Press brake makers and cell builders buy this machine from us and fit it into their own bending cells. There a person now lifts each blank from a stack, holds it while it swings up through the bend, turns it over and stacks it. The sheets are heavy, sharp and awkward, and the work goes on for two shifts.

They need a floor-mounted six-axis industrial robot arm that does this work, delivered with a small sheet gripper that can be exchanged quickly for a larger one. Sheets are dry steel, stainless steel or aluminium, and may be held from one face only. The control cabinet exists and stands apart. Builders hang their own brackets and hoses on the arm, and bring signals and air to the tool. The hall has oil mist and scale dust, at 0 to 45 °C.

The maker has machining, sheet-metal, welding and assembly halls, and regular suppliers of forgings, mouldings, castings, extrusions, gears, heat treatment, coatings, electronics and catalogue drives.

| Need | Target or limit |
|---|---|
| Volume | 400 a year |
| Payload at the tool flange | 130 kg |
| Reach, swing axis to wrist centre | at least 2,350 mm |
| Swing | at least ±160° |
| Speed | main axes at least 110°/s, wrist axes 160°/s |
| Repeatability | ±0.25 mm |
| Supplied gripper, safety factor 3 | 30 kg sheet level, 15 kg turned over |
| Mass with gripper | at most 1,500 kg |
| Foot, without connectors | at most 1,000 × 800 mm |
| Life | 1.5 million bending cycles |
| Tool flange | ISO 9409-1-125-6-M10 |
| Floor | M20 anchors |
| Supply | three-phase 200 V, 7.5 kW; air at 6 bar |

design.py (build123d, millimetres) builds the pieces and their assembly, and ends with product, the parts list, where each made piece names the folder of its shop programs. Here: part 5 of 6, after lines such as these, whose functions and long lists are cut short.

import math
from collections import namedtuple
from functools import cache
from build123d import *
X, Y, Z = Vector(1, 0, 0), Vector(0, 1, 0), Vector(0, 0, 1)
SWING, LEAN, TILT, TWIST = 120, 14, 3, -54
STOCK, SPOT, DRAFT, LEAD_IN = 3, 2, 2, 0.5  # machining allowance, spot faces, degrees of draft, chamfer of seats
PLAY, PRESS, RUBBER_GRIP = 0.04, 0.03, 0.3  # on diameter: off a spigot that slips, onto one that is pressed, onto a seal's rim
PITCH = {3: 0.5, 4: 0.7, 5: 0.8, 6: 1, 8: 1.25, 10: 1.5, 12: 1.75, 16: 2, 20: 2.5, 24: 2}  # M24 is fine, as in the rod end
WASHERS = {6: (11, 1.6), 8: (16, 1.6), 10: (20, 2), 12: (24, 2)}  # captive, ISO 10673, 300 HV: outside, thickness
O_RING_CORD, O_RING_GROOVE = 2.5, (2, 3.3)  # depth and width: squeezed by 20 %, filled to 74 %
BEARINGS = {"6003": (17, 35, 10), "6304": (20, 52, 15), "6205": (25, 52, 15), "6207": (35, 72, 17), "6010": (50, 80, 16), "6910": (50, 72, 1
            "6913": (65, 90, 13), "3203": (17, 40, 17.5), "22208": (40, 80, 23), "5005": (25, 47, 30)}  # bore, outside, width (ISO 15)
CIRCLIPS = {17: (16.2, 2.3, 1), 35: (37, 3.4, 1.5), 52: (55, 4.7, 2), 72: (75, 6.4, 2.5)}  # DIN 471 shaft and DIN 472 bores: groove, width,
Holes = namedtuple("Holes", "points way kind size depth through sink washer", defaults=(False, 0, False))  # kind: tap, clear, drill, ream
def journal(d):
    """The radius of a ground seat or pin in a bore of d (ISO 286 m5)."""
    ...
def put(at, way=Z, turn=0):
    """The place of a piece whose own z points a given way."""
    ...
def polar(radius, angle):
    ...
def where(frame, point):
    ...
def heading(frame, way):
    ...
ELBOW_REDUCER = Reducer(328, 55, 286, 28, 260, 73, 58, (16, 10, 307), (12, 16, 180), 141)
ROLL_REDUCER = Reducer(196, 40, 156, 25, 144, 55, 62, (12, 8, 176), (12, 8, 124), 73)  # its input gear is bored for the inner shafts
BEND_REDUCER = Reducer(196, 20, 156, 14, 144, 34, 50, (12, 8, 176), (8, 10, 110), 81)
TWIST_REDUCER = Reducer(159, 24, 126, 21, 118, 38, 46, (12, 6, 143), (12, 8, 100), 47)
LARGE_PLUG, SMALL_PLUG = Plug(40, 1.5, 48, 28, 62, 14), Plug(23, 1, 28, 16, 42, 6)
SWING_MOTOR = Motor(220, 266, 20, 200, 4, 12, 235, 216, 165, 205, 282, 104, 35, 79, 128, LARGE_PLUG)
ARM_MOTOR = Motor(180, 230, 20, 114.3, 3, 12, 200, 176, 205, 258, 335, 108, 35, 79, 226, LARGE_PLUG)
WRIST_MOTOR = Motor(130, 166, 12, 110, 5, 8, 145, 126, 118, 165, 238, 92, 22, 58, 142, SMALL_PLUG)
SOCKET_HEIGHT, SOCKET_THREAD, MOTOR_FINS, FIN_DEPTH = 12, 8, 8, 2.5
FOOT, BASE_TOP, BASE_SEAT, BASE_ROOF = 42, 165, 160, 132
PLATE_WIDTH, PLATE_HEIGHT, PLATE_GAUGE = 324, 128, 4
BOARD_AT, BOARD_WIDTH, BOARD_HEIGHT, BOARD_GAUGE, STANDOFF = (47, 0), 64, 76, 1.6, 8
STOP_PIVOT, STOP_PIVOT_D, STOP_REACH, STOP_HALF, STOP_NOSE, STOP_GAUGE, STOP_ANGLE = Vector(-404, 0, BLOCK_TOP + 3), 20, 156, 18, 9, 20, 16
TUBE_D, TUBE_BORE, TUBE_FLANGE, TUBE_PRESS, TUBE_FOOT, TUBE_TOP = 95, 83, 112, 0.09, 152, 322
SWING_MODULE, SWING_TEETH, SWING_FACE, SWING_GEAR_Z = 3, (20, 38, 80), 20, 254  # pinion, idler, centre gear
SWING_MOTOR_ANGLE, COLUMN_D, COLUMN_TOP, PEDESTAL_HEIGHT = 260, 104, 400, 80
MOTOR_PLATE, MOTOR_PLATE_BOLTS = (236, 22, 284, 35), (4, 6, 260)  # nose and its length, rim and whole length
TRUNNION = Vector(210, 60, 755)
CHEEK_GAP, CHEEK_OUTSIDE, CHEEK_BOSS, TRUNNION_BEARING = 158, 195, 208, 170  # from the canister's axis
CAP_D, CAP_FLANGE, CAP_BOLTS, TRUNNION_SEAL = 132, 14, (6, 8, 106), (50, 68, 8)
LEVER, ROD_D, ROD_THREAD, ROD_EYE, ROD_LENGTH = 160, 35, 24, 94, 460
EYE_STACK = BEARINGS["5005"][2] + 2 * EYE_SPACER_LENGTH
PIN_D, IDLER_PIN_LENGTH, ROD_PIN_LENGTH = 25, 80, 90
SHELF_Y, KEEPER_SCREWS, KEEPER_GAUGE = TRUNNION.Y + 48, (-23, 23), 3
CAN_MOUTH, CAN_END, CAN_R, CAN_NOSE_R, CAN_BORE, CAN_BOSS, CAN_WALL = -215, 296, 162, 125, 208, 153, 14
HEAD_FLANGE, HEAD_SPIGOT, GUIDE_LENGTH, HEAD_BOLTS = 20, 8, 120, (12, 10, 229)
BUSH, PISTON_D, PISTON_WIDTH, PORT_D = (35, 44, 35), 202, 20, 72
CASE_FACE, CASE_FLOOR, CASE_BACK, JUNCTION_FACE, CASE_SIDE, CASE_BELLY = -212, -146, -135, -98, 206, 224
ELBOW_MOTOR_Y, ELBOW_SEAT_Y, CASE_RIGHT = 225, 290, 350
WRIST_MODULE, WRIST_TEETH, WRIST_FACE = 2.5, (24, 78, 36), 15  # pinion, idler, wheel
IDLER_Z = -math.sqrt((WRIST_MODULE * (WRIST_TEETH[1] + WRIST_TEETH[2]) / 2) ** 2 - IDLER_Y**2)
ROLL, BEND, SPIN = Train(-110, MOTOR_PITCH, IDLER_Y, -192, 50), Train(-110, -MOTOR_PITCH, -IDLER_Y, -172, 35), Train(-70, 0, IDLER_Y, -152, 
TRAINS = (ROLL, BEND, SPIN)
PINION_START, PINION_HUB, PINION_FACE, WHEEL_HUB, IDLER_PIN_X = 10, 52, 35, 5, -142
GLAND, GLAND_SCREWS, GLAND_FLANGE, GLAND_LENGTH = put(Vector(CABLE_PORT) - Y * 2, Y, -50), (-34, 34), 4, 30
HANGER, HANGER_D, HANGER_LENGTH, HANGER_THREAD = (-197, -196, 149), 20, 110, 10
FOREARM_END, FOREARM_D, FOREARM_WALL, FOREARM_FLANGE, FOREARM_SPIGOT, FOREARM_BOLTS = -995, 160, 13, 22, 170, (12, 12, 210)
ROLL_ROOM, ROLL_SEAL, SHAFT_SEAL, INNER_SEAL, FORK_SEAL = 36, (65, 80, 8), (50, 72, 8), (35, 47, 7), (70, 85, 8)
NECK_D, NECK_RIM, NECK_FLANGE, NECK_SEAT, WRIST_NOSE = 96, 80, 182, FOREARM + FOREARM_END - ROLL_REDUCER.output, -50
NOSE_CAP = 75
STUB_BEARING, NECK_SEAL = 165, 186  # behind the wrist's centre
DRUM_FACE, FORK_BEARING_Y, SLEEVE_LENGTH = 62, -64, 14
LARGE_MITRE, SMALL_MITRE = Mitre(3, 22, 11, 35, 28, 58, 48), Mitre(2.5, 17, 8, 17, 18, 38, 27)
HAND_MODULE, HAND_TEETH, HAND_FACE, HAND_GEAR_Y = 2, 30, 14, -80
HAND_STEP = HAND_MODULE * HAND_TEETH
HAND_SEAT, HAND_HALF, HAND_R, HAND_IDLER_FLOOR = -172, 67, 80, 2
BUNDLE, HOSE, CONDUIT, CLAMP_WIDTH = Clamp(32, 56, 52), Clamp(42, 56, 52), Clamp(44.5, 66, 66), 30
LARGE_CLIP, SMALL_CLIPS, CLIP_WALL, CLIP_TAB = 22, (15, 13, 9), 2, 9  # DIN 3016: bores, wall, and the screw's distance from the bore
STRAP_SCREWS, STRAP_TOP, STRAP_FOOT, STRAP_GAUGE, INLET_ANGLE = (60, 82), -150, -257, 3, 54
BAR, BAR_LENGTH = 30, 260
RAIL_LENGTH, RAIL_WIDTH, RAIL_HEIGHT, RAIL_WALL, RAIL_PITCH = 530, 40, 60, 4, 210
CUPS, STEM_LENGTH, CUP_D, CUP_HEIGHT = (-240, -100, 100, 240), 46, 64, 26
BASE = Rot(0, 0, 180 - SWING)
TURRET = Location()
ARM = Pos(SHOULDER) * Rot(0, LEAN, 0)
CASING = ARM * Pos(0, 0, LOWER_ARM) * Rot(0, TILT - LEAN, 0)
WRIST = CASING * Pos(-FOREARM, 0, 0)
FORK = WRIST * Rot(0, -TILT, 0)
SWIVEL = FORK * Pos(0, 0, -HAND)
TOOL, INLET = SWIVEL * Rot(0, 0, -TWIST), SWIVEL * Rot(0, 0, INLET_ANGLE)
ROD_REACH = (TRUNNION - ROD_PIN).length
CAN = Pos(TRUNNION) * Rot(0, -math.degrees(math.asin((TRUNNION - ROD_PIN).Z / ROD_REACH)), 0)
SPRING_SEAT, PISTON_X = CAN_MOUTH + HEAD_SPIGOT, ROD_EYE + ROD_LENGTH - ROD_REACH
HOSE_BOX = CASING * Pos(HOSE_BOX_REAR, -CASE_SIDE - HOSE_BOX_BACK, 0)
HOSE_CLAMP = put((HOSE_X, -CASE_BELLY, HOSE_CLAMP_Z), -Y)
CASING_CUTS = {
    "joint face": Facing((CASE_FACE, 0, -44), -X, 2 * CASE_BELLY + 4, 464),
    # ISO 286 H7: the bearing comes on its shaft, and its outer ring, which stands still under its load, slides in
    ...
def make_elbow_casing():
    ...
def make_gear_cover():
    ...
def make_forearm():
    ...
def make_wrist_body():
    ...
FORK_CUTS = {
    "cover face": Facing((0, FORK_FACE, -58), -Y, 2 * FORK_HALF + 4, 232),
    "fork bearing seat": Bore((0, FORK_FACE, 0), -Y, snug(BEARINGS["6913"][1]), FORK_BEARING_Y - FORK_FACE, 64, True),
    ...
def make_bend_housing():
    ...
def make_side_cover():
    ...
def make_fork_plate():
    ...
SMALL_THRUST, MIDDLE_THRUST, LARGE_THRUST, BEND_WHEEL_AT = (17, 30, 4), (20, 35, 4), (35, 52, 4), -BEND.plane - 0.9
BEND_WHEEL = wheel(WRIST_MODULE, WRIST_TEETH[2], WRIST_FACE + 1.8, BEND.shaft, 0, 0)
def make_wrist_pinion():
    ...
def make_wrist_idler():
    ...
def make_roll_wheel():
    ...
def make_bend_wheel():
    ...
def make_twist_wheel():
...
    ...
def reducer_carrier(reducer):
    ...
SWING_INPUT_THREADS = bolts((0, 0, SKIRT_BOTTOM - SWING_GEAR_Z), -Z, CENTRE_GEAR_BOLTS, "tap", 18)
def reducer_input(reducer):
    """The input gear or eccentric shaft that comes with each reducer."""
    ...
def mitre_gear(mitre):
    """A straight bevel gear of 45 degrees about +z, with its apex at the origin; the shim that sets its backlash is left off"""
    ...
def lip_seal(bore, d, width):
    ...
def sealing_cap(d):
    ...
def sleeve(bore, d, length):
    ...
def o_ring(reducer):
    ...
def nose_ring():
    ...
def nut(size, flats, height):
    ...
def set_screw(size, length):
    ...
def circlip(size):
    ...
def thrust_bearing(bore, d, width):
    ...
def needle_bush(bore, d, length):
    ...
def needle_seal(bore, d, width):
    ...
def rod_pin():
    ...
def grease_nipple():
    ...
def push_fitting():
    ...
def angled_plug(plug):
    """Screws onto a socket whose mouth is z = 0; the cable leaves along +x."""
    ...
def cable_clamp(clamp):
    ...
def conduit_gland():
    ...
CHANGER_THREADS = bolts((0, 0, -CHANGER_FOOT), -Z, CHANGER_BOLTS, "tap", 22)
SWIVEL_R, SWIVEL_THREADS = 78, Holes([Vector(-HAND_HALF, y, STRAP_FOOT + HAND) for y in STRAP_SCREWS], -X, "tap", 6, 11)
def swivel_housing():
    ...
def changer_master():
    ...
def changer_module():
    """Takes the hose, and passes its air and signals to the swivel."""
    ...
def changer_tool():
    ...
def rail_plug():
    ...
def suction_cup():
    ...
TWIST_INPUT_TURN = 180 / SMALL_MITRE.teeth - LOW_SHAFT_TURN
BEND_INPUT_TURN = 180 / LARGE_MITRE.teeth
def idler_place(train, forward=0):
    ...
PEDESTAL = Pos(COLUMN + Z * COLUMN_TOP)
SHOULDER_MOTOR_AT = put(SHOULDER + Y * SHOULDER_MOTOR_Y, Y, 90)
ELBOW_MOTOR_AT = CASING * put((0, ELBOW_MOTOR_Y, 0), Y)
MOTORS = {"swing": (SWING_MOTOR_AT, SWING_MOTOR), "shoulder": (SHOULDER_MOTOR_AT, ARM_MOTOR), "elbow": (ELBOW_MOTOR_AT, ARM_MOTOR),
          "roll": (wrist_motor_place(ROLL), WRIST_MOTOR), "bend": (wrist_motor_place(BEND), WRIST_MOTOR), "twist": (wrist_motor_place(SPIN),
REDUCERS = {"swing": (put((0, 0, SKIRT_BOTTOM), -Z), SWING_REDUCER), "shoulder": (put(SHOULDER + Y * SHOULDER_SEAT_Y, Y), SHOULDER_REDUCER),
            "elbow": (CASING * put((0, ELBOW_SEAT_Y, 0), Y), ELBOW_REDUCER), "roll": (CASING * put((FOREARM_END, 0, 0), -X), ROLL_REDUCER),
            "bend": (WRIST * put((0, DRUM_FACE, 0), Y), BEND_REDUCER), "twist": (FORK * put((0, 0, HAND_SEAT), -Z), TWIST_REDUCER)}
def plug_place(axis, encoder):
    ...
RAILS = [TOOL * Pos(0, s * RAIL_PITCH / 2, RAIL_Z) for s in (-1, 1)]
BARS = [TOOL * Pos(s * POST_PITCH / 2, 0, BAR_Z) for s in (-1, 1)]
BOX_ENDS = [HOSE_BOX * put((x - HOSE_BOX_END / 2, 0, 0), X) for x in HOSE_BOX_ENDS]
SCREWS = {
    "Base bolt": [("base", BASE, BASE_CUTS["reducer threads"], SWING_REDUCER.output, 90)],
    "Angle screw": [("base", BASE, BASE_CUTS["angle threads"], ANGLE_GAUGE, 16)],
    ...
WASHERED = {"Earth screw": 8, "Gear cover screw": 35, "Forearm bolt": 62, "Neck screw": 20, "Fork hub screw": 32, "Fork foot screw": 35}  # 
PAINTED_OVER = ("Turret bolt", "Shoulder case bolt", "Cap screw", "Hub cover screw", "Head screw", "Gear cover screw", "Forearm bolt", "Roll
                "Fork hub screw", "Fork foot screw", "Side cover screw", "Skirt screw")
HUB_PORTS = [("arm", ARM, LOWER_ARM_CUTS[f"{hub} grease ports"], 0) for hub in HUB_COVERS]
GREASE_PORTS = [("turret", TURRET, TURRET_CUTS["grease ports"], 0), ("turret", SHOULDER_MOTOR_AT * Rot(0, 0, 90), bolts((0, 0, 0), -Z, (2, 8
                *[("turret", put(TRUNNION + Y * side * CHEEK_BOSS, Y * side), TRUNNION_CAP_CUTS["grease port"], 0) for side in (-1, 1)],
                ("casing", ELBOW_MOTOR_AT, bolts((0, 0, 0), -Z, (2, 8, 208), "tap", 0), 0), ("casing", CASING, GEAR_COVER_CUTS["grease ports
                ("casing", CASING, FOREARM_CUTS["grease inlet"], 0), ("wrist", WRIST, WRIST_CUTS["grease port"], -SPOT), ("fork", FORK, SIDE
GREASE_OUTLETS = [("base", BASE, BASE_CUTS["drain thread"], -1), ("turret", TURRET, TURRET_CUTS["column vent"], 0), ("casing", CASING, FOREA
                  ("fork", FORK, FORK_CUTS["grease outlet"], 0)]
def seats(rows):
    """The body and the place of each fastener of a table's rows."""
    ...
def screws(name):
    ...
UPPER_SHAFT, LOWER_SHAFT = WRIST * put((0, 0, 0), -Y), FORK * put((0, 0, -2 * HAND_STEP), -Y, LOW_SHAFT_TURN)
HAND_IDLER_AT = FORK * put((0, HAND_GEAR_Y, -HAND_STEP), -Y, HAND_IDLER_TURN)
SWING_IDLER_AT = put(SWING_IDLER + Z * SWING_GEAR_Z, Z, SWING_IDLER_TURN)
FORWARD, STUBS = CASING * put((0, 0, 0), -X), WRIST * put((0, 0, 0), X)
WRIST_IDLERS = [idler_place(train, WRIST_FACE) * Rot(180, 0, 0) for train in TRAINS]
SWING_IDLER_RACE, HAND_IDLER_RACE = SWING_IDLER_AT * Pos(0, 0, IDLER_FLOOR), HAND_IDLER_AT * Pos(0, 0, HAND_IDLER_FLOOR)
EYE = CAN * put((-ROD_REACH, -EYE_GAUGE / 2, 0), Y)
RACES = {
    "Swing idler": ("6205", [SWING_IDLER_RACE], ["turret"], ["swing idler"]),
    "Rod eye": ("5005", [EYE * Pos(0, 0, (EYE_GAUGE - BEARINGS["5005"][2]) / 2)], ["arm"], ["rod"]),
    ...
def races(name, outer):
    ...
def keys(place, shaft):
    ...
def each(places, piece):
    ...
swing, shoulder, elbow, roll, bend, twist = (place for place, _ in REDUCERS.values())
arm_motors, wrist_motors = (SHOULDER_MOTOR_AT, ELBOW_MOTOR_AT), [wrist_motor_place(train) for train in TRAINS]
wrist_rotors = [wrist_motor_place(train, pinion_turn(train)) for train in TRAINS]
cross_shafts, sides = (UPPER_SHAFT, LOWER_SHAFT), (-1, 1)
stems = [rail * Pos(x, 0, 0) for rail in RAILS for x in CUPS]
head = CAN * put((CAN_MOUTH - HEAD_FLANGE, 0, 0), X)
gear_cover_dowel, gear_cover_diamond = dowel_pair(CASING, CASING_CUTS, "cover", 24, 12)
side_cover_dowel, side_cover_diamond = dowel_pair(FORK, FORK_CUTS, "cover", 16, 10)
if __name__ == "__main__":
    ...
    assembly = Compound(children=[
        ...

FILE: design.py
        *each([head * Pos(0, 0, 1), head * Pos(0, 0, GUIDE_LENGTH - BUSH[2])], sleeve(BUSH[0], BUSH[1] + 2 * PRESS, BUSH[2])),  # Rod bush
        CAN * put((SPRING_SEAT, 0, 0), X) * make_outer_spring(),  # Outer spring-1
        CAN * put((SPRING_SEAT, 0, 0), X) * make_inner_spring(),  # Inner spring-1
        CAN * put((ROD_EYE - ROD_REACH, 0, 0), X) * make_balancer_rod(),  # Balancer rod-1
        CAN * put((PISTON_X, 0, 0), X) * make_piston(),  # Piston-1
        CAN * put((PISTON_X + PISTON_WIDTH, 0, 0), X) * nut(ROD_THREAD, 36, 24),  # Piston nut-1
        EYE * make_rod_eye(),  # Rod eye-1
        EYE * put(EYE_CUTS["lock thread"].points[0] - Y * 4, Y) * set_screw(8, 16),  # Eye screw-1
        *each([ARM * put((LEVER, TRUNNION.Y + side * EYE_STACK / 2, 0), -Y * side) for side in sides], make_eye_spacer()),  # Eye spacer
        ARM * put((LEVER, SHELF_Y - 1, 0), Y) * rod_pin(),  # Rod pin-1
        ARM * put((LEVER, SHELF_Y, 0), Y) * make_pin_keeper(),  # Pin keeper-1
        *each([put(TRUNNION + Y * side * (TRUNNION_BEARING - TRUNNION_SEAL[2] - 1), Y * side) for side in sides], lip_seal(*TRUNNION_SEAL)),  # Trunnion seal
        *each([CAN * put(Y * side * CAN_BOSS, Y * side) for side in sides], make_trunnion_pin()),  # Trunnion pin
        *each([put(TRUNNION + Y * side * CHEEK_BOSS, Y * side) for side in sides], make_trunnion_cap()),  # Trunnion cap
        elbow * reducer_case(ELBOW_REDUCER),  # Elbow reducer case-1
        elbow * Rot(0, 0, LEAN - TILT) * reducer_carrier(ELBOW_REDUCER),  # Elbow reducer carrier-1
        elbow * reducer_input(ELBOW_REDUCER),  # Elbow reducer input-1
        elbow * o_ring(ELBOW_REDUCER),  # Elbow O-ring-1
        CASING * make_elbow_casing(),  # Elbow casing-1
        CASING * put((JUNCTION_FACE, 0, 0), X) * make_junction_cover(),  # Junction cover-1
        CASING * GLAND * conduit_gland(),  # Conduit gland-1
        CASING * make_conduit_bracket(),  # Conduit bracket-1
        *each(wrist_motors, motor_stator(WRIST_MOTOR)),  # Wrist motor stator
        *each(wrist_rotors, motor_rotor(WRIST_MOTOR)),  # Wrist motor rotor
        *each(wrist_motors, motor_brake(WRIST_MOTOR)),  # Wrist motor brake
        *each(wrist_motors, motor_encoder(WRIST_MOTOR)),  # Wrist motor encoder
        *each([plug_place(axis, False) for axis in ("swing", "shoulder", "elbow")], angled_plug(LARGE_PLUG)),  # Power plug
        *each([plug_place(axis, False) for axis in ("roll", "bend", "twist")], angled_plug(SMALL_PLUG)),  # Low power plug
        *each([plug_place(axis, True) for axis in MOTORS], angled_plug(SMALL_PLUG)),  # Encoder plug
        *each([r * put((0, 0, PINION_START + PINION_HUB + PINION_FACE), -Z) for r in wrist_rotors], make_wrist_pinion()),  # Wrist pinion
        *each(WRIST_IDLERS, make_wrist_idler()),  # Wrist idler
        *each([place * Pos(0, 0, BEARINGS["6205"][2]) for place in (*WRIST_IDLERS, SWING_IDLER_RACE)], circlip(52)),  # Idler circlip
        *each([CASING * put((IDLER_PIN_X, t.idler_y, IDLER_Z), -X) for t in (ROLL, BEND)], sleeve(0, 2 * journal(PIN_D), IDLER_PIN_LENGTH)),  # Idler pin
        *each([idler_place(train, WRIST_FACE) for train in (SPIN, BEND)], make_long_spacer()),  # Long spacer
        *each((idler_place(ROLL, WRIST_FACE), SWING_IDLER_RACE * Pos(0, 0, BEARINGS["6205"][2])), make_short_spacer()),  # Short spacer
        FORWARD * Pos(0, 0, -ROLL.plane) * make_roll_wheel(),  # Roll wheel-1
        FORWARD * Pos(0, 0, BEND_WHEEL_AT) * make_bend_wheel(),  # Bend wheel-1
        CASING * put((SPIN.plane - WRIST_FACE, 0, 0), X) * make_twist_wheel(),  # Twist wheel-1
        FORWARD * make_roll_tube(),  # Roll tube-1
        FORWARD * make_bend_tube(),  # Bend tube-1
        FORWARD * make_twist_shaft(),  # Twist shaft-1
        STUBS * make_bend_stub(),  # Bend stub-1
        STUBS * make_twist_stub(),  # Twist stub-1
        STUBS * Pos(0, 0, STUB_BEARING + BEARINGS["6910"][2]) * circlip(72),  # Stub circlip-1
        *each([STUBS * Pos(0, 0, z) for z in (SMALL_MITRE.back, STUB_FLOOR)], thrust_bearing(*SMALL_THRUST)),  # Small thrust bearing
        FORWARD * Pos(0, 0, TWIST_TRACK[0]) * thrust_bearing(*MIDDLE_THRUST),  # Middle thrust bearing-1
        FORWARD * Pos(0, 0, BEND_WHEEL_AT + BEND_WHEEL.end) * thrust_bearing(*LARGE_THRUST),  # Large thrust bearing-1
        FORWARD * Pos(0, 0, BEND_WHEEL_AT) * needle_bush(*REAR_BUSH),  # Rear needle bush-1
        FORWARD * Pos(0, 0, BEND_WHEEL_AT + REAR_BUSH[2]) * needle_seal(*REAR_SEAL),  # Rear needle seal-1
        *each([STUBS * Pos(0, 0, z) for z in (STUB_NOSE, STUB_SHOULDERS[1])], needle_bush(*NEEDLE_BUSH)),  # Needle bush
        STUBS * Pos(0, 0, STUB_FLOOR - NEEDLE_SEAL[2]) * needle_seal(*NEEDLE_SEAL),  # Needle seal-1

        *keys(FORWARD, ROLL_TUBE) + keys(FORWARD, BEND_TUBE) + keys(STUBS, BEND_STUB),  # Tube key
        *keys(FORWARD, TWIST_SHAFT) + keys(STUBS, TWIST_STUB) + keys(UPPER_SHAFT, CROSS_SHAFT) + keys(LOWER_SHAFT, CROSS_SHAFT),  # Shaft key
        CASING * make_gear_cover(),  # Gear cover-1
        gear_cover_dowel,  # Gear cover dowel-1
        gear_cover_diamond,  # Gear cover diamond pin-1
        CASING * put((CASE_FACE - 26, 0, 0), X) * lip_seal(*SHAFT_SEAL),  # Gear room seal-1
        CASING * make_forearm(),  # Forearm-1
        CASING * put((FOREARM_END + ROLL_ROOM + ROLL_SEAL[2], 0, 0), -X) * lip_seal(*ROLL_SEAL),  # Roll seal-1
        roll * Pos(0, 0, ROLL_REDUCER.flange - INNER_SEAL[2]) * lip_seal(*INNER_SEAL),  # Inner seal-1
        STUBS * put(Z * (NECK_SEAL + SHAFT_SEAL[2]), -Z) * lip_seal(*SHAFT_SEAL),  # Neck seal-1
        FORK * put(Y * (FORK_BEARING_Y + 2 + FORK_SEAL[2]), -Y) * lip_seal(*FORK_SEAL),  # Fork seal-1
        WRIST * put(Y * (FORK_BEARING_Y + SLEEVE_LENGTH), -Y) * make_seal_sleeve(),  # Seal sleeve-1
        roll * reducer_case(ROLL_REDUCER),  # Roll reducer case-1
        roll * reducer_carrier(ROLL_REDUCER),  # Roll reducer carrier-1
        roll * reducer_input(ROLL_REDUCER),  # Roll reducer input-1
        roll * o_ring(ROLL_REDUCER),  # Roll O-ring-1
        roll * nose_ring(),  # Roll tube O-ring-1
        WRIST * make_wrist_body(),  # Wrist body-1
        WRIST * put((WRIST_NOSE, 0, 0), -X) * sealing_cap(NOSE_CAP),  # Nose cap-1
        *each((WRIST * put((0, 0, 0), X), WRIST * put((0, 0, 0), Y, BEND_INPUT_TURN)), mitre_gear(LARGE_MITRE)),  # Large mitre gear
        *each((WRIST * put((0, 0, 0), X), *cross_shafts, FORK * put((0, 0, -2 * HAND_STEP), -Z, TWIST_INPUT_TURN)), mitre_gear(SMALL_MITRE)),  # Small mitre gear
        *each(cross_shafts, make_cross_shaft()),  # Cross shaft
        *each([shaft * Pos(0, 0, -HAND_GEAR_Y) for shaft in cross_shafts], make_hand_gear()),  # Hand gear
        HAND_IDLER_AT * make_hand_idler(),  # Hand idler-1
        HAND_IDLER_RACE * make_hand_idler_pin(),  # Hand idler pin-1
        HAND_IDLER_RACE * Pos(0, 0, BEARINGS["6003"][2]) * circlip(35),  # Hand idler circlip-1
        HAND_IDLER_RACE * Pos(0, 0, BEARINGS["6003"][2]) * circlip(17),  # Pin circlip-1
        bend * reducer_case(BEND_REDUCER),  # Bend reducer case-1
        bend * Rot(0, 0, -TILT) * reducer_carrier(BEND_REDUCER),  # Bend reducer carrier-1
        bend * Rot(0, 0, BEND_INPUT_TURN) * reducer_input(BEND_REDUCER),  # Bend reducer input-1
        bend * o_ring(BEND_REDUCER),  # Bend O-ring-1
        FORK * make_bend_housing(),  # Bend housing-1
        FORK * make_fork_plate(),  # Fork plate-1
        *each([FORK * put(p - Y * 12, Y) for p in FORK_CUTS["plate dowel holes"].points], sleeve(0, 10, 24)),  # Fork dowel
        FORK * make_side_cover(),  # Side cover-1
        side_cover_dowel,  # Side cover dowel-1
        side_cover_diamond,  # Side cover diamond pin-1
        twist * reducer_case(TWIST_REDUCER),  # Twist reducer case-1
        twist * Rot(0, 0, TWIST) * reducer_carrier(TWIST_REDUCER),  # Twist reducer carrier-1
        twist * Rot(0, 0, TWIST_INPUT_TURN) * reducer_input(TWIST_REDUCER),  # Twist reducer input-1
        twist * o_ring(TWIST_REDUCER),  # Twist O-ring-1
        TOOL * make_tool_flange(),  # Tool flange-1
        CASING * put((0, -CASE_SIDE, 0), -Y) * make_hose_box_back(),  # Hose box back-1
        *each(BOX_ENDS, make_hose_box_end()),  # Hose box end
        HOSE_BOX * make_hose_box_shell(),  # Hose box shell-1
        CASING * HOSE_CLAMP * cable_clamp(HOSE),  # Hose clamp-1
        CASING * put(HANGER, -Y) * make_hose_hanger(),  # Hose hanger-1
        TOOL * changer_master(),  # Changer master-1
        SWIVEL * swivel_housing(),  # Swivel housing-1
        INLET * changer_module(),  # Changer module-1
        FORK * put((-HAND_HALF - STRAP_GAUGE, 0, 0), X) * make_swivel_strap(),  # Swivel strap-1
        TOOL * changer_tool(),  # Changer tool half-1
        TOOL * Pos(0, 0, PLATE_Z) * make_gripper_plate(),  # Gripper plate-1
        *each([TOOL * Pos(u, v, BAR_Z + BAR) for u, v in POSTS], make_gripper_post()),  # Gripper post
        *each(BARS, make_cross_bar()),  # Cross bar
        *each(RAILS, make_vacuum_rail()),  # Vacuum rail
        *each([rail * Rot(0, 0, turn) * Pos(RAIL_LENGTH / 2, 0, 0) for turn in (0, 180) for rail in RAILS], rail_plug()),  # Rail plug
        *each([rail * Pos(0, 0, RAIL_HEIGHT) for rail in RAILS], push_fitting()),  # Rail fitting
        *each(stems, make_cup_stem()),  # Cup stem
        *each([stem * Pos(0, 0, -STEM_LENGTH) for stem in stems], suction_cup()),  # Suction cup
        *each([place for _, place in seats(GREASE_PORTS)], grease_nipple()),  # Grease nipple
        *each([place for _, place in seats(HUB_PORTS)], grease_nipple()),  # Hub nipple
        *each([place for _, place in seats(GREASE_OUTLETS)], set_screw(8, 8)),  # Grease plug
        *races("Swing idler", False),  # Swing idler inner ring
        *races("Swing idler", True),  # Swing idler outer ring
        *races("Rod eye", False),  # Rod eye inner ring
        *races("Rod eye", True),  # Rod eye outer ring
        *races("Trunnion", False),  # Trunnion inner ring
        *races("Trunnion", True),  # Trunnion outer ring
        *races("Wrist idler", False),  # Wrist idler inner ring
        *races("Wrist idler", True),  # Wrist idler outer ring
        *races("Roll tube", False),  # Roll tube inner ring
        *races("Roll tube", True),  # Roll tube outer ring
        *races("Stub front", False),  # Stub front inner ring
        *races("Stub front", True),  # Stub front outer ring
        *races("Stub rear", False),  # Stub rear inner ring
        *races("Stub rear", True),  # Stub rear outer ring
        *races("Twist shaft", False),  # Twist shaft inner ring
        *races("Twist shaft", True),  # Twist shaft outer ring
        *races("Mitre", False),  # Mitre inner ring
        *races("Mitre", True),  # Mitre outer ring
        *races("Cover", False),  # Cover inner ring
        *races("Cover", True),  # Cover outer ring
        *races("Hand idler", False),  # Hand idler inner ring
        *races("Hand idler", True),  # Hand idler outer ring
        *races("Fork", False),  # Fork inner ring
        *races("Fork", True),  # Fork outer ring
        *screws("Base bolt"),  # Base bolt
        *screws("Angle screw"),  # Angle screw
        *screws("Plate screw"),  # Plate screw
        *screws("Socket screw"),  # Socket screw
        *screws("Lid screw"),  # Lid screw
        *screws("Earth screw"),  # Earth screw
        *screws("Board screw"),  # Board screw
        *screws("Bundle clamp screw"),  # Bundle clamp screw
        *screws("Turret bolt"),  # Turret bolt
        *screws("Skirt screw"),  # Skirt screw
        *screws("Centre gear screw"),  # Centre gear screw
        *screws("Idler screw"),  # Idler screw
        *screws("Pedestal screw"),  # Pedestal screw
        *screws("Swing pinion screw"),  # Swing pinion screw
        *screws("Swing motor screw"),  # Swing motor screw
        *screws("Shoulder case bolt"),  # Shoulder case bolt
        *screws("Motor plate screw"),  # Motor plate screw
        *screws("Arm motor screw"),  # Arm motor screw
        *screws("Cap screw"),  # Cap screw
        *screws("Hub bolt"),  # Hub bolt
        *screws("Keeper screw"),  # Keeper screw
        *screws("Hub cover screw"),  # Hub cover screw
        *screws("Conduit clamp screw"),  # Conduit clamp screw
        *screws("Bracket screw"),  # Bracket screw
        *screws("Gland screw"),  # Gland screw
        *screws("Head screw"),  # Head screw
        *screws("Elbow case bolt"),  # Elbow case bolt
        *screws("Blanking screw"),  # Blanking screw
        *screws("Gear cover screw"),  # Gear cover screw
        *screws("Wrist pinion screw"),  # Wrist pinion screw
        *screws("Wrist motor screw"),  # Wrist motor screw
        *screws("Forearm bolt"),  # Forearm bolt
        *screws("Roll case screw"),  # Roll case screw
        *screws("Junction screw"),  # Junction screw
        *screws("Hose clamp screw"),  # Hose clamp screw
        *screws("Clip screw"),  # Clip screw
        *screws("Box mount screw"),  # Box mount screw
        *screws("Box back screw"),  # Box back screw
        *screws("Box shell screw"),  # Box shell screw
        *screws("Neck screw"),  # Neck screw
        *screws("Bend case screw"),  # Bend case screw
        *screws("Fork hub screw"),  # Fork hub screw
        *screws("Fork foot screw"),  # Fork foot screw
        *screws("Side cover screw"),  # Side cover screw
        *screws("Twist case screw"),  # Twist case screw
        *screws("Flange screw"),  # Flange screw
        *screws("Changer screw"),  # Changer screw
        *screws("Strap screw"),  # Strap screw
        *screws("Gripper screw"),  # Gripper screw
        *screws("Post screw"),  # Post screw
        *screws("Rail screw"),  # Rail screw
    ])

    # ------------------------------------------------------------ helpers for the product's tables
    def copies(name, first, last=None):
        return [f"{name}-{k}" for k in range(first if last else 1, (last or first) + 1)]

    def all_screws(name):
        return copies(name, len(seats(SCREWS[name])))

    def bearing(name, k=1):
        return [f"{name} inner ring-{k}", f"{name} outer ring-{k}"]

    def dowels(name):
        return [f"{name} dowel-1", f"{name} diamond pin-1"]

    def motor_parts(name, k=1):
        return [f"{name} motor {part}-{k}" for part in ("stator", "rotor", "brake", "encoder")]

    def reducer_parts(axis, parts=("case", "carrier", "input")):
        return [f"{axis.title()} reducer {part}-1" for part in parts]

    def thread(male, size, start, end, pitch=None):
        return {"male": male, "d": size, "pitch": pitch or PITCH[size], "from": list(start), "to": list(end)}

    def tapped(*features):
        return [thread(False, f.size, p, p - f.way * f.depth) for f in features if isinstance(f, Holes) and f.kind == "tap" for p in f.points]

    def made(material, finish, *names):
        return {name: {"folder": name.lower().replace(" ", "_"), "material": material, "finish": finish} for name in names}

    def unit(text, finish, grams, material="steel", **more):
        return {"bought": text, "finish": finish, "material": material, "grams": grams, **more}

    def washered(name):
        (_, _, holes, _, length), = SCREWS[name]
        washer, grade, finish = ("toothed washer DIN 6900-4", 8.8, "zinc steel") if name == "Earth screw" else ("washer ISO 10644", 10.9, WHITE)
        return unit(f"socket head screw with captive {washer} M{holes.size}x{length}, class {grade}", finish, WASHERED[name],
                    threads=[thread(True, holes.size, Z * -WASHERS[holes.size][1], Z * -length)])

    def motor_pieces(name, motor, text, grams):
        threads = {part: [thread(True, plug.thread, at, at - X * SOCKET_THREAD, plug.pitch)]
                   for part, plug, at in (("brake", motor.plug, power_socket(motor)), ("encoder", SMALL_PLUG, encoder_socket(motor)))}
        threads["rotor"] = tapped(shaft_thread(motor))
        return {f"{name} motor {part}": unit(text, "steel" if part == "rotor" else "black paint", g, threads=threads.get(part, []))
                for part, g in zip(("stator", "rotor", "brake", "encoder"), grams)}

    def reducer_pieces(axis, rated, grams):
        reducer = REDUCERS[axis][1]
        text = f"two-stage cycloidal reducer with main bearings, {reducer.d} across, {reducer.ratio}:1, {rated} N m"
        threads = tapped(reducer_case_holes(reducer)), tapped(reducer_carrier_holes(reducer)), tapped(SWING_INPUT_THREADS) if axis == "swing" else []
        return {f"{axis.title()} reducer {part}": unit(text, WHITE if part == "case" else "steel", g, threads=t) for part, g, t in zip(("case", "carrier", "input"), grams, threads)}

    def hinge(name, parent, child, frame, way, at=(0, 0, 0), **more):
        return {"name": name, "type": "hinge", "on": parent, "moves": child, "at": where(frame, at), "axis": heading(frame, way), **more}

    def spindle(name, parent, frame, way=Z):
        return hinge(name, parent, name, frame, way)

    def couple(follows, drive, ratio, follower, driver, **more):
        return {"follows": follows, "drive": drive, "ratio": ratio, "between": [follower, driver], **more}

    def reduction(follows, axis, sign):
        return couple(follows, axis, sign * REDUCERS[axis][1].ratio, *reducer_parts(axis, ("input", "carrier")), unit=True)

    def step(names, frame=None, way=None, travel=100):
        names = [names] if isinstance(names, str) else names
        return {"put": names, "from": heading(frame, way), "travel": travel} if frame else {"put": names}

    def screwed(name, row=None):
        """A step for each row of screws, or for one of them."""
        steps, first = [], 1
        for _, frame, holes, _, length in SCREWS[name]:
            steps.append(step(copies(name, first, first + len(holes.points) - 1), frame, holes.way, length + 2))
            first += len(holes.points)
        return steps if row is None else [steps[row]]

    def singly(name):
        """A step for each screw of a ring round a tube."""
        return [{**row, "put": [screw]} for row in screwed(name) for screw in row["put"]]

    def group(name, *steps):
        return {"group": name, "steps": list(steps)}

    def sealed_reducer(axis, parts=("case", "carrier", "input")):
        return [step(reducer_parts(axis, parts)), step(f"{axis.title()} O-ring-1", REDUCERS[axis][0], -Z, 60)]

    def cross_shaft_steps(k, place):
        return [step(f"Cross shaft-{k}"), step(bearing("Mitre", k), place, -Z, 40), step(copies("Shaft key", 2 * k + 1, 2 * k + 2), place, X, 20),
                step(f"Small mitre gear-{k + 1}", place, -Z, 30)]

    WHITE, GREY, DARK = "#dcdcd8 paint", "#7d8388 paint", "#45433f paint"
    GEAR_STEEL, CAST_ALLOY, ALLOY = "case-hardening steel 16MnCr5", "aluminium A356", "aluminium 6061-T6"
    large_nut, small_nut = ([thread(False, plug.thread, (0, 0, 0), (0, 0, -SOCKET_THREAD), plug.pitch)] for plug in (LARGE_PLUG, SMALL_PLUG))
    nipple_thread, bulkhead_thread = [thread(True, 8, (0, 0, 0), (0, 0, -7))], [thread(True, 16, (0, 0, 0), (0, 0, -14), 1.5)]
    changer = "swivel tool changer 150 kg with rotary union, 8-way slip ring, two vacuum ejectors and vacuum switch"
    connectors = {"Power": ("modular heavy-duty connector size 16 B, 32 crimp contacts 16 A 400 V for 0.5 to 4 mm2, leading earth contact for 16 mm2 that bonds both shells, "
                            "keyed, with locking levers and M40 gland", 290, 480),
                  "Signal": ("heavy-duty connector size 10 B, 42 contacts, keyed, with locking levers and M25 gland", 190, 260)}
    bearing_names = {"22208": "spherical roller bearing 22208", "3203": "double-row angular contact ball bearing 3203",
                     "5005": "sealed double-row full-complement cylindrical roller bearing NNF 5005, 45 kN (65 static)"}
    # These are tight on both rings, which takes up to 0.026 of their clearance; the rod's keeps 0.025 to 0.05
    clearances = {"Fork": ", clearance C3", **{name: ", clearance C4" for name in ("Rod eye", "Roll tube", "Stub front", "Stub rear", "Mitre", "Cover")},
                  **{name: ", clearance C5" for name in RACES if name.endswith("idler")}}

    pieces = {
        **made("cast iron", GREY, "Base"),
        **made("ductile iron", WHITE, "Turret", "Lower arm", "Balancer canister", "Balancer head"),
        **made(CAST_ALLOY, WHITE, "Motor pedestal", "Elbow casing", "Gear cover", "Forearm", "Wrist body", "Bend housing", "Fork plate", "Side cover"),
        **made(GEAR_STEEL, "steel", "Centre gear", "Swing idler", "Swing pinion", "Wrist pinion", "Wrist idler", "Roll wheel", "Bend wheel", "Twist wheel", "Hand gear", "Hand idler"),
        **made("alloy steel 42CrMo4", "steel", "Cross shaft", "Trunnion pin", "Balancer rod"),
        **made("bearing steel 100Cr6", "steel", "Twist shaft", "Seal sleeve"), **made(GEAR_STEEL, "steel", "Bend stub", "Twist stub"),
        **made("steel C45", "steel", "Roll tube", "Bend tube", "Swing idler pin", "Hand idler pin", "Long spacer", "Short spacer", "Cable tube", "Piston", "Tool flange"),
        **made("steel C45", WHITE, "Trunnion cap", "Motor plate", "Hose hanger"),
        **made("spring steel", "blackened steel", "Outer spring", "Inner spring"),
        **made("steel DC01", WHITE, "Shoulder cover", "Elbow cover", "Junction cover"),
        **made("mild steel S235", "zinc steel", "Connector plate", "Battery lid"),
        **made("steel DC01", DARK, "Hose box shell"), **made("mild steel S235", DARK, "Hose box back"),
        **made("mild steel S235", "zinc steel", "Harness angle", "Pin keeper", "Swivel strap"), **made("structural steel S355", "zinc steel", "Stop lever", "Rod eye"),
        **made("steel C45", "blackened steel", "Eye spacer"),
        **made("mild steel S235", WHITE, "Conduit bracket"),
        **made(ALLOY, "#2a84dc paint", "Hose box end"),
        **made(ALLOY, "aluminium", "Gripper plate", "Gripper post", "Cross bar", "Cup stem"),
        **made("aluminium 6063-T6", "aluminium", "Vacuum rail"),
        **made("FR4", "green plastic", "Battery board"),
        **motor_pieces("Swing", SWING_MOTOR, "AC servo motor 200 V 4.5 kW, 28 N m at 34 A (72 peak), 1500 rpm (4000 at most), with shaft seal, 24 V brake and absolute encoder", (19000, 8500, 5000, 700)),
        **motor_pieces("Arm", ARM_MOTOR, "AC servo motor 200 V 5.5 kW, 35 N m at 42 A (88 peak), 1500 rpm (4000 at most), with shaft seal, 24 V brake and absolute encoder", (19500, 9500, 5300, 700)),
        **motor_pieces("Wrist", WRIST_MOTOR, "AC servo motor 200 V 1.3 kW, 8.3 N m at 10 A (23 peak), 1500 rpm (4000 at most), with shaft seal, 24 V brake and absolute encoder", (5800, 2600, 1900, 400)),
        **reducer_pieces("swing", 3400, (38000, 41000, 3500)), **reducer_pieces("shoulder", 4500, (19000, 43000, 1300)),
        **reducer_pieces("elbow", 3100, (14000, 32000, 1500)), **reducer_pieces("roll", 750, (4200, 6600, 1200)),
        **reducer_pieces("bend", 780, (2400, 5200, 600)), **reducer_pieces("twist", 450, (2200, 3600, 500)),
        **{f"{axis.title()} O-ring": unit(f"O-ring {r.spigot - 2 * O_RING_GROOVE[0]} x {O_RING_CORD}", "black rubber", r.spigot // 50, "rubber NBR") for axis, (_, r) in REDUCERS.items()},
        "Plate O-ring": unit(f"O-ring {MOTOR_PLATE[0] - 2 * O_RING_GROOVE[0]} x {O_RING_CORD}", "black rubber", 4, "rubber NBR"),
        "Roll tube O-ring": unit(f"O-ring {ROLL_NOSE_GROOVE_D - 2 * O_RING_CORD:g} x {O_RING_CORD}", "black rubber", 1, "rubber NBR"),
        **{f"{name} seal": unit("radial shaft seal DIN 3760 {}x{}x{} {}".format(*size, rubber), "black rubber", 40, f"rubber {rubber}") for name, size, rubber in (
            ("Tube", (TUBE_D, 120, 12), "NBR"), ("Trunnion", TRUNNION_SEAL, "NBR"), ("Fork", FORK_SEAL, "NBR"), ("Motor", MOTOR_SEAL, "FKM"),
            ("Gear room", SHAFT_SEAL, "FKM"), ("Roll", ROLL_SEAL, "FKM"), ("Inner", INNER_SEAL, "FKM"), ("Neck", SHAFT_SEAL, "FKM"))},
        **{name: unit("sealing ring for needle bearings G {}x{}x{}".format(*size), "black rubber", 1, "rubber NBR") for name, size in (("Needle seal", NEEDLE_SEAL), ("Rear needle seal", REAR_SEAL))},
        **{f"{name} cap": unit(f"steel-cored sealing cap {d}x7", finish, 30, "rubber NBR") for name, d, finish in (("Port", PORT_D, "#b9b49a plastic"), ("Nose", NOSE_CAP, WHITE))},
        **{f"{name} {side} ring": {"bought": bearing_names.get(code, f"deep groove ball bearing {code}") + clearances.get(name, ""),
                                   "finish": "steel", "material": "bearing steel 100Cr6"} for name, (code, *_) in RACES.items() for side in ("inner", "outer")},
        **{name: {"bought": f"ISO4762 M{rows[0][2].size}x{rows[0][4]}", "finish": WHITE if name in PAINTED_OVER else "zinc steel"} for name, rows in SCREWS.items()},
        **{name: washered(name) for name in WASHERED},
        "Anchor bolt": unit("anchor bolt M20 with nut and washer", "zinc steel", 260, hosted=True, threads=[thread(True, 20, (0, 0, 0), (0, 0, SPOT - FOOT))]),
        "Pedestal dowel": {"bought": "ISO2338 6x20"}, "Side cover dowel": {"bought": "ISO2338 6x16"},
        "Gear cover dowel": {"bought": "ISO2338 10x24"}, "Fork dowel": {"bought": "ISO2338 10x24"},
        **{f"{name} diamond pin": unit(f"small-head diamond locating pin {size}, hardened, shank p6, head e7", "steel", g)
           for name, size, g in (("Pedestal", "8/6x20", 6), ("Gear cover", "12/10x24", 15), ("Side cover", "8/6x16", 5))},
        "Rod pin": unit("hardened dowel pin with puller thread ISO 8735 25x90", "steel", 305), "Idler pin": unit("hardened dowel pin ISO 8734 25x80", "steel", 305),
        "Swing dog": unit("hardened dowel pin ISO 8734 25x60", "steel", 230),
        "Stop pivot": unit("shoulder screw ISO 7379 20x20, M16", "zinc steel", 150, threads=[thread(True, 16, (0, 0, 0), (0, 0, -22))]),
        "Tube key": unit("parallel key DIN 6885 10x6x14", "steel", 6), "Shaft key": unit("parallel key DIN 6885 5x5x14", "steel", 3),
        "Large mitre gear": unit("gear maker's mitre gear, module 3, 22 teeth, hardened and lapped", "steel", 210),
        "Small mitre gear": unit("gear maker's mitre gear, module 2.5, 17 teeth, hardened and lapped", "steel", 90),
        "Needle bush": unit("drawn cup needle bearing HK1712", "steel", 12), "Rod bush": unit("sintered bronze bush 35x44x35", "bronze", 115, "sintered bronze"),
        "Rear needle bush": unit("drawn cup needle bearing HK2012", "steel", 14), "Pinion bush": unit("drawn cup needle bearing with closed end BK2520", "steel", 38),
        "Small thrust bearing": unit("needle thrust bearing AXK1730 with two AS washers", "steel", 12),
        "Middle thrust bearing": unit("needle thrust bearing AXK2035 with two AS washers", "steel", 15),
        "Large thrust bearing": unit("needle thrust bearing AXK3552 with two AS washers", "steel", 28),
        "Piston nut": unit("all-metal lock nut DIN 980 M24x2, class 10", "zinc steel", 125, threads=[thread(False, ROD_THREAD, (0, 0, 0), (0, 0, 24))]),
        "Grease plug": {"bought": "ISO4026 M8x8"}, "Eye screw": {"bought": "ISO4026 M8x16"},
        **{f"{name} circlip": unit(f"circlip DIN {din} {size}x{CIRCLIPS[size][2]}", "blackened steel", g, "spring steel", flexible=True)
           for name, din, size, g in (("Pin", 471, 17, 1), ("Hand idler", 472, 35, 3), ("Idler", 472, 52, 8), ("Stub", 472, 72, 18))},
        "Buffer": unit("polyurethane buffer 44x10 with M8 stud", "#cfcbbd plastic", 30, "TPU", threads=[thread(True, 8, (0, 0, 0), (0, 0, -11))]),
        **{name: unit("grease nipple DIN 71412 M8", "zinc steel", 6, threads=nipple_thread) for name in ("Grease nipple", "Hub nipple")},
        **{f"{name} {part}": unit(text, "aluminium", g, "aluminium") for name, (text, *grams) in connectors.items() for part, g in zip(("socket", "hood"), grams)},
        "Earth bar": unit("tinned brass earth bar, 7 screw terminals for 2.5 to 16 mm2", "steel", 100, "brass"),
        "User socket": unit("M12 panel feed-through, 8 poles, M16x1.5", "steel", 45, "brass", threads=bulkhead_thread),
        "Air inlet": unit("bulkhead push-in fitting for 8 mm hose, M16x1.5", "brass", 45, "brass", threads=bulkhead_thread),
        "Bulkhead nut": unit("lock nut M16x1.5", "brass", 8, "brass", threads=[thread(False, 16, (0, 0, 0), (0, 0, 5), 1.5)]),
        "Standoff": unit("hexagon spacer M3x8, male and female", "brass", 2, "brass",
                         threads=[thread(True, 3, (0, 0, 0), (0, 0, -PLATE_GAUGE)), thread(False, 3, (0, 0, STANDOFF), (0, 0, 2))]),
        "Bundle clamp": unit("cable clamp DIN 3015, 32 mm", "black plastic", 70, "PP"),
        "Cable clamp": unit("conduit clamp DIN 3015, 44.5 mm", "black plastic", 70, "PP"), "Hose clamp": unit("hose clamp DIN 3015, 42 mm", "white plastic", 70, "PP"),
        **{f"{name} clip": unit(f"lined cable clip DIN 3016, {bore} mm", "zinc steel", bore) for name, bore in zip(("Large", "Left", "Middle", "Right"), (LARGE_CLIP, *SMALL_CLIPS))},
        "Conduit gland": unit("flanged gland for conduit of 45 mm", "black plastic", 45, "PA6"),
        "Power plug": unit("angled power plug M40, 14 poles, 23 A 500 V, crimp contacts for 4 mm2", "#3c3f2c paint", 420, "zinc", threads=large_nut),
        "Low power plug": unit("low angled power plug M23, 6 poles, 28 A 630 V", "#3c3f2c paint", 120, "zinc", threads=small_nut),
        "Encoder plug": unit("angled signal plug M23, 6 poles", "#3c3f2c paint", 110, "zinc", threads=small_nut),
        "Changer master": unit(changer, "steel", 3400, "aluminium"), "Swivel housing": unit(changer, "steel", 500, "aluminium", threads=tapped(SWIVEL_THREADS)),
        "Changer module": unit(changer, "black paint", 700, "aluminium"),
        "Changer tool half": unit(changer, "steel", 3900, "aluminium", threads=tapped(CHANGER_THREADS)),
        "Rail plug": unit("end plug for 40x60 profile", "white plastic", 20, "ABS"),
        "Rail fitting": unit("push-in fitting M8 with sealing ring, for 6 mm hose", "steel", 12, "brass", threads=nipple_thread),
        "Suction cup": unit("bellows suction cup 64 mm with friction tread for oiled sheet, M12 female", "#2c4a8c plastic", 45, "rubber NBR", threads=[thread(False, STEM_THREAD, (0, 0, 0), (0, 0, -13))]),
    }

    for name, threads in {"Hose hanger": [thread(True, HANGER_THREAD, Z * -3, Z * -16)], "Elbow casing": tapped(*CASING_CUTS.values()), "Vacuum rail": tapped(*RAIL_CUTS.values()),
                          "Cup stem": [thread(True, STEM_THREAD, Z * 0, Z * STEM_TOP), thread(True, STEM_THREAD, Z * -STEM_LENGTH, Z * -(STEM_LENGTH + STEM_END))]}.items():
        pieces[name]["threads"] = threads

    motor_clips = ["Left clip-1", "Middle clip-1", "Right clip-1"]
    bodies = {
        "base": [], "stop lever": ["Stop lever-1"],
        "turret": ["Turret-1", "Swing reducer case-1", "Swing O-ring-1", "Tube seal-1", "Swing idler pin-1", "Short spacer-2", "Pinion bush-1", "Swing dog-1", "Motor pedestal-1", *dowels("Pedestal"),
                   "Swing motor stator-1", "Swing motor brake-1", "Swing motor encoder-1", *copies("Buffer", 2), "Motor plate-1", "Motor seal-1", "Arm motor stator-1",
                   "Arm motor brake-1", "Arm motor encoder-1", "Shoulder reducer case-1", "Shoulder O-ring-1", *copies("Trunnion cap", 2), *copies("Trunnion seal", 2),
                   "Plate O-ring-1", "Bundle clamp-2", "Cable clamp-1", "Large clip-1", *copies("Power plug", 2), *copies("Encoder plug", 2)],
        "centre gear": ["Centre gear-1", "Swing reducer input-1"], "swing idler": ["Swing idler-1", "Idler circlip-4"], "swing rotor": ["Swing pinion-1", "Swing motor rotor-1"],
        "shoulder rotor": ["Arm motor rotor-1", "Shoulder reducer input-1"],
        "arm": ["Lower arm-1", "Shoulder reducer carrier-1", "Elbow reducer carrier-1", "Shoulder cover-1", "Elbow cover-1", "Rod pin-1", *copies("Eye spacer", 2), "Pin keeper-1", "Cable clamp-2"],
        "canister": ["Balancer canister-1", "Port cap-1", "Balancer head-1", *copies("Rod bush", 2), *copies("Trunnion pin", 2), "Outer spring-1", "Inner spring-1"],
        "rod": ["Balancer rod-1", "Piston-1", "Piston nut-1", "Rod eye-1", "Eye screw-1"],
        "casing": ["Elbow casing-1", "Elbow reducer case-1", "Elbow O-ring-1", "Motor plate-2", "Motor seal-2", "Arm motor stator-2", "Arm motor brake-2", "Arm motor encoder-2",
                   "Junction cover-1", "Conduit gland-1", *copies("Wrist motor stator", 3), *copies("Wrist motor brake", 3), *copies("Wrist motor encoder", 3), "Power plug-3",
                   *copies("Low power plug", 3), *copies("Encoder plug", 3, 6), *copies("Idler pin", 2), *copies("Long spacer", 2), "Short spacer-1", "Gear cover-1",
                   *dowels("Gear cover"), "Gear room seal-1", "Forearm-1", "Roll seal-1", "Roll reducer case-1", "Roll O-ring-1", "Hose box back-1",
                   *copies("Hose box end", 2), "Hose box shell-1", "Hose clamp-1", "Hose hanger-1", "Large clip-2", *motor_clips, "Conduit bracket-1", "Cable clamp-3", "Plate O-ring-2",
                   "User socket-2", "Air inlet-2", *copies("Bulkhead nut", 3, 4)],
        "elbow rotor": ["Arm motor rotor-2", "Elbow reducer input-1"],
        **{f"{axis} rotor": [f"Wrist motor rotor-{k}", f"Wrist pinion-{k}"] for k, axis in enumerate(("roll", "bend", "twist"), 1)},
        **{f"{axis} idler": [f"Wrist idler-{k}", f"Idler circlip-{k}"] for k, axis in enumerate(("roll", "bend", "twist"), 1)},
        "roll tube": ["Roll tube-1", "Roll wheel-1", "Roll reducer input-1", "Roll tube O-ring-1", "Inner seal-1", "Tube key-1"],
        "bend tube": ["Bend tube-1", "Bend wheel-1", "Bend stub-1", "Large mitre gear-1", *copies("Tube key", 2, 3), "Rear needle bush-1", "Rear needle seal-1",
                      *copies("Needle bush", 2), "Needle seal-1", "Large thrust bearing-1"],
        "twist shaft": ["Twist shaft-1", "Twist wheel-1", "Twist stub-1", "Small mitre gear-1", *copies("Shaft key", 2), *copies("Small thrust bearing", 2), "Middle thrust bearing-1"],
        "wrist": ["Wrist body-1", "Roll reducer carrier-1", "Nose cap-1", "Stub circlip-1", "Neck seal-1", "Seal sleeve-1", "Bend reducer case-1", "Bend O-ring-1"],
        "bend input": ["Bend reducer input-1", "Large mitre gear-2"],
        "upper cross shaft": ["Cross shaft-1", "Small mitre gear-2", "Hand gear-1", *copies("Shaft key", 3, 4)],
        "fork": ["Bend housing-1", "Fork plate-1", "Bend reducer carrier-1", *copies("Fork dowel", 2), "Side cover-1", *dowels("Side cover"), "Hand idler pin-1",
                 "Twist reducer case-1", "Twist O-ring-1", "Fork seal-1", "Pin circlip-1", "Swivel strap-1", "Swivel housing-1", "Changer module-1"],
        "hand idler": ["Hand idler-1", "Hand idler circlip-1"],
        "lower cross shaft": ["Cross shaft-2", "Small mitre gear-3", "Hand gear-2", *copies("Shaft key", 5, 6)],
        "twist input": ["Twist reducer input-1", "Small mitre gear-4"],
        "flange": ["Tool flange-1", "Twist reducer carrier-1", "Changer master-1", "Changer tool half-1", "Gripper plate-1", *copies("Gripper post", 4), *copies("Cross bar", 2),
                   *copies("Vacuum rail", 2), *copies("Rail plug", 4), *copies("Rail fitting", 2), *copies("Cup stem", 8), *copies("Suction cup", 8)],
    }

    for name, rows in {**SCREWS, "Grease nipple": GREASE_PORTS, "Hub nipple": HUB_PORTS, "Grease plug": GREASE_OUTLETS}.items():
        for k, (body, _) in enumerate(seats(rows), 1):
            bodies[body].append(f"{name}-{k}")
    for name, (_, _, inners, outers) in RACES.items():
        for k, pair in enumerate(zip(inners, outers), 1):
            for body, race in zip(pair, bearing(name, k)):
                bodies[body].append(race)

    joints = [
        hinge("swing", "base", "turret", TURRET, Z, range=[-180 - SWING, 180 - SWING]),
        hinge("shoulder", "turret", "arm", ARM, -Y, range=[-60 + LEAN, 76 + LEAN]),
        hinge("elbow", "arm", "casing", CASING, Y, (0, CASE_RIGHT, 0), range=[-70 + LEAN - TILT, 180 + LEAN - TILT]),
        hinge("roll", "casing", "wrist", roll, Z, range=[-360, 360]),
        hinge("bend", "wrist", "fork", WRIST, Y, range=[-130 + 90 + TILT, 130 + 90 + TILT]),
        hinge("twist", "fork", "flange", twist, Z, range=[-360 - TWIST, 360 - TWIST]),
        hinge("trunnion", "turret", "canister", CAN, Y, range=[-11, 27]),
        hinge("stop lever", "base", "stop lever", BASE, Z, STOP_PIVOT, range=[-STOP_ANGLE, STOP_ANGLE]),
        {"name": "stroke", "type": "slide", "on": "canister", "moves": "rod", "at": where(head, (0, 0, 0)), "axis": heading(CAN, -X), "range": [-11, 129]},
        spindle("centre gear", "turret", Pos(0, 0, SWING_GEAR_Z)), spindle("swing idler", "turret", SWING_IDLER_AT), spindle("swing rotor", "turret", PEDESTAL),
        spindle("shoulder rotor", "turret", SHOULDER_MOTOR_AT, -Z), spindle("elbow rotor", "casing", ELBOW_MOTOR_AT),
        spindle("roll tube", "casing", FORWARD), spindle("bend tube", "casing", FORWARD), spindle("twist shaft", "casing", FORWARD),
        *[spindle(f"{axis} idler", "casing", idler_place(train)) for axis, train in zip(("roll", "bend", "twist"), TRAINS)],
        *[spindle(f"{axis} rotor", "casing", place) for axis, place in zip(("roll", "bend", "twist"), wrist_motors)],
        spindle("bend input", "wrist", bend), spindle("upper cross shaft", "fork", UPPER_SHAFT), spindle("hand idler", "fork", HAND_IDLER_AT),
        spindle("lower cross shaft", "fork", LOWER_SHAFT), spindle("twist input", "fork", twist),
    ]
    # The wrist is a differential: the bend motor also turns with the roll, and the twist motor with roll and bend.
    # Each couple gives the share of its own axis only
    couples = [
        reduction("centre gear", "swing", -1),
        couple("swing idler", "centre gear", -SWING_TEETH[2] / SWING_TEETH[1], "Swing idler-1", "Centre gear-1"),
        couple("swing rotor", "swing idler", -SWING_TEETH[1] / SWING_TEETH[0], "Swing pinion-1", "Swing idler-1"),
        reduction("shoulder rotor", "shoulder", 1), reduction("elbow rotor", "elbow", -1),
        reduction("roll tube", "roll", 1), reduction("bend input", "bend", 1), reduction("twist input", "twist", 1),
        couple("bend tube", "bend input", 1, "Large mitre gear-1", "Large mitre gear-2"),
        couple("lower cross shaft", "twist input", -1, "Small mitre gear-3", "Small mitre gear-4"),
        couple("hand idler", "lower cross shaft", -1, "Hand idler-1", "Hand gear-2"),
        couple("upper cross shaft", "hand idler", -1, "Hand gear-1", "Hand idler-1"),
        couple("twist shaft", "upper cross shaft", 1, "Small mitre gear-1", "Small mitre gear-2"),
        *[c for k, (axis, shaft) in enumerate((("roll", "roll tube"), ("bend", "bend tube"), ("twist", "twist shaft")), 1) for c in (
            couple(f"{axis} idler", shaft, -WRIST_TEETH[2] / WRIST_TEETH[1], f"Wrist idler-{k}", f"{axis.title()} wheel-1"),
            couple(f"{axis} rotor", f"{axis} idler", -WRIST_TEETH[1] / WRIST_TEETH[0], f"Wrist pinion-{k}", f"Wrist idler-{k}"))],
    ]
    # Torque: the motor's, times the whole ratio, times 0.82 to 0.85, and no more than the reducer bears
    drives = [{"joint": joint, "by": motor_parts(motor, k)[:2], "rated": rated, "peak": peak, "speed": speed, "brake": True, **more} for joint, motor, k, rated, peak, speed, more in (
        ("swing", "Swing", 1, 3300, 8400, 130, {}), ("shoulder", "Arm", 1, 4500, 11200, 130, {}), ("elbow", "Arm", 2, 3100, 7800, 130, {}),
        ("roll", "Wrist", 1, 740, 1850, 215, {}), ("bend", "Wrist", 2, 780, 1950, 180, {"with": "roll"}), ("twist", "Wrist", 3, 450, 1100, 300, {"with": "bend"}))]

    joins = [[a, b, "press"] for a, b in [
        ("Cable tube-1", "Base-1"), ("Tube seal-1", "Turret-1"), ("Pinion bush-1", "Turret-1"), ("Swing dog-1", "Turret-1"),
        ("Swing idler outer ring-1", "Swing idler-1"), ("Swing idler inner ring-1", "Swing idler pin-1"),
        ("Rod pin-1", "Lower arm-1"), ("Rod eye inner ring-1", "Rod pin-1"), ("Rod eye outer ring-1", "Rod eye-1"),
        ("Inner seal-1", "Roll reducer input-1"), ("Neck seal-1", "Wrist body-1"), ("Fork seal-1", "Bend housing-1"),
        ("Rear needle bush-1", "Bend tube-1"), ("Rear needle seal-1", "Bend tube-1"), ("Needle seal-1", "Bend stub-1"), ("Seal sleeve-1", "Wrist body-1"),
        *[(f"Stub {end} {side} ring-1", seat) for end in ("front", "rear") for side, seat in (("inner", "Bend stub-1"), ("outer", "Wrist body-1"))],
        ("Piston-1", "Balancer rod-1"), ("Port cap-1", "Balancer canister-1"), ("Gear room seal-1", "Gear cover-1"), ("Roll seal-1", "Forearm-1"),
        ("Roll wheel-1", "Roll tube-1"), ("Bend wheel-1", "Bend tube-1"), ("Twist wheel-1", "Twist shaft-1"),
        ("Roll tube inner ring-1", "Roll tube-1"), ("Roll tube outer ring-1", "Gear cover-1"),
        ("Twist shaft inner ring-1", "Twist shaft-1"), ("Nose cap-1", "Wrist body-1"),
        ("Large mitre gear-1", "Bend stub-1"), ("Large mitre gear-2", "Bend reducer input-1"), ("Small mitre gear-1", "Twist stub-1"), ("Small mitre gear-4", "Twist reducer input-1"),
        ("Mitre outer ring-1", "Wrist body-1"), ("Mitre outer ring-2", "Bend housing-1"), ("Fork inner ring-1", "Wrist body-1"), ("Fork outer ring-1", "Bend housing-1"),
        ("Hand idler pin-1", "Bend housing-1"), ("Hand idler inner ring-1", "Hand idler pin-1"), ("Hand idler outer ring-1", "Hand idler-1"),
        *[pair for k in (1, 2) for pair in (
            (f"Motor seal-{k}", f"Motor plate-{k}"), (f"Rod bush-{k}", "Balancer head-1"), (f"Trunnion pin-{k}", "Balancer canister-1"),
            (f"Trunnion seal-{k}", "Turret-1"), (f"Trunnion inner ring-{k}", f"Trunnion pin-{k}"), (f"Idler pin-{k}", "Elbow casing-1"), (f"Needle bush-{k}", "Bend stub-1"),
            (f"Small mitre gear-{k + 1}", f"Cross shaft-{k}"), (f"Cover inner ring-{k}", f"Cross shaft-{k}"), (f"Cover outer ring-{k}", "Side cover-1"),
            (f"Fork dowel-{k}", "Bend housing-1"))],
        *[(pin, seat) for name, seat in (("Pedestal", "Turret-1"), ("Gear cover", "Elbow casing-1"), ("Side cover", "Bend housing-1")) for pin in dowels(name)],
        *[pair for k in (1, 2, 3) for pair in ((f"Wrist idler inner ring-{k}", f"Idler pin-{2 - k % 2}"), (f"Wrist idler outer ring-{k}", f"Wrist idler-{k}"))]]]
    joins += [[f"Idler circlip-{k}", gear, "snap"] for k, gear in enumerate([*copies("Wrist idler", 3), "Swing idler-1"], 1)]
    joins += [["Hand idler circlip-1", "Hand idler-1", "snap"], ["Pin circlip-1", "Hand idler pin-1", "snap"], ["Stub circlip-1", "Wrist body-1", "snap"]]
    joins += [[f"Rail plug-{k}", f"Vacuum rail-{2 - k % 2}", "glue"] for k in (1, 2, 3, 4)]

    power_plugs = copies("Power plug", 3) + copies("Low power plug", 3)
    plug_steps = [step(name, plug_place(axis, encoder), Z, 12) for k, axis in enumerate(MOTORS) for encoder, name in enumerate((power_plugs[k], f"Encoder plug-{k + 1}"))]
    order = [
        step("Base-1"), step("Cable tube-1", BASE, Z, 60), step(copies("Anchor bolt", 8), BASE, Z),
        step("Stop lever-1", BASE, Z), step("Stop pivot-1", BASE, Z),
        group("swing reducer", *sealed_reducer("swing")), step("@swing reducer", BASE, Z, 200), *screwed("Base bolt"),
        step("Centre gear-1", BASE, Z), *screwed("Centre gear screw"),
        group("swing idler", step("Swing idler-1"), step(bearing("Swing idler"), BASE, Z, 30), step("Idler circlip-4", BASE, Z, 20), step("Short spacer-2", BASE, Z, 20)),
        *[group(f"motor plate {k}", step(f"Motor plate-{k}"), step(f"Motor seal-{k}", TURRET, Y, 30), step(f"Plate O-ring-{k}", TURRET, -Y, 30)) for k in (1, 2)],
        group("turret", step("Turret-1"), step(dowels("Pedestal"), TURRET, Z, 70), step("Tube seal-1", TURRET, -Z), {"put": ["@swing idler"], "path": [polar(-110, SWING_MOTOR_ANGLE), Z * -80]},
              step("Swing idler pin-1", TURRET, -Z, 80), *screwed("Idler screw"), step(["Pinion bush-1", "Swing dog-1"], TURRET, -Z, 40)),
        step("@turret", TURRET, Z, 120), *[step(bolt, TURRET, Z, 70) for bolt in all_screws("Turret bolt")], *screwed("Skirt screw"),
        step("Bundle clamp-2", TURRET, Z, 60), step("Cable clamp-1", TURRET, Z, 60), *screwed("Bundle clamp screw", 1), *screwed("Conduit clamp screw", 0),
        step("Large clip-1", TURRET, X, 40), *screwed("Clip screw", 0),
        step("@motor plate 1", TURRET, Y, 130), *screwed("Motor plate screw", 0),
        group("shoulder reducer", *sealed_reducer("shoulder")), step("@shoulder reducer", TURRET, Y, 120), *screwed("Shoulder case bolt"),
        step("Lower arm-1", TURRET, Y, 40), *screwed("Hub bolt", 0), step(copies("Hub nipple", 2), TURRET, Y, 20),
        step("Motor pedestal-1", TURRET, Z, 70), *screwed("Pedestal screw"),
        group("swing motor", step(motor_parts("Swing")), step("Swing pinion-1", TURRET, -Z, 60), *screwed("Swing pinion screw")),
        step("@swing motor", TURRET, Z, 260), *screwed("Swing motor screw"), *plug_steps[:2], step(copies("Buffer", 2), TURRET, Z, 20),
        step(motor_parts("Arm", 1), TURRET, -Y, 360), *screwed("Arm motor screw", 0),
        # the springs are squeezed between head and piston in a guarded press
        group("spring pack", step("Balancer rod-1"), step("Piston-1", CAN, X, 60), step("Piston nut-1", CAN, X, 40), step("Inner spring-1", CAN, -X, 520),
              step("Outer spring-1", CAN, -X, 520), group("head", step("Balancer head-1"), step("Rod bush-1", CAN, -X, 40), step("Rod bush-2", CAN, X, 40)),
              step("@head", CAN, -X, 220), group("rod eye", step("Rod eye-1"), step(bearing("Rod eye"), EYE, Z, 40)),
              step("@rod eye", CAN, -X, 50), step("Eye screw-1", EYE, Y, 30)),
        group("balancer", step("Balancer canister-1"), step("@spring pack", CAN, -X, 480), *screwed("Head screw"), step("Port cap-1", CAN, X, 20),
              step("Eye spacer-1", CAN, -Y, 20), step("Eye spacer-2", CAN, Y, 20)),
        {"put": ["@balancer"], "path": [heading(CAN, X) * 110, Vector(300, 0, 300)]},
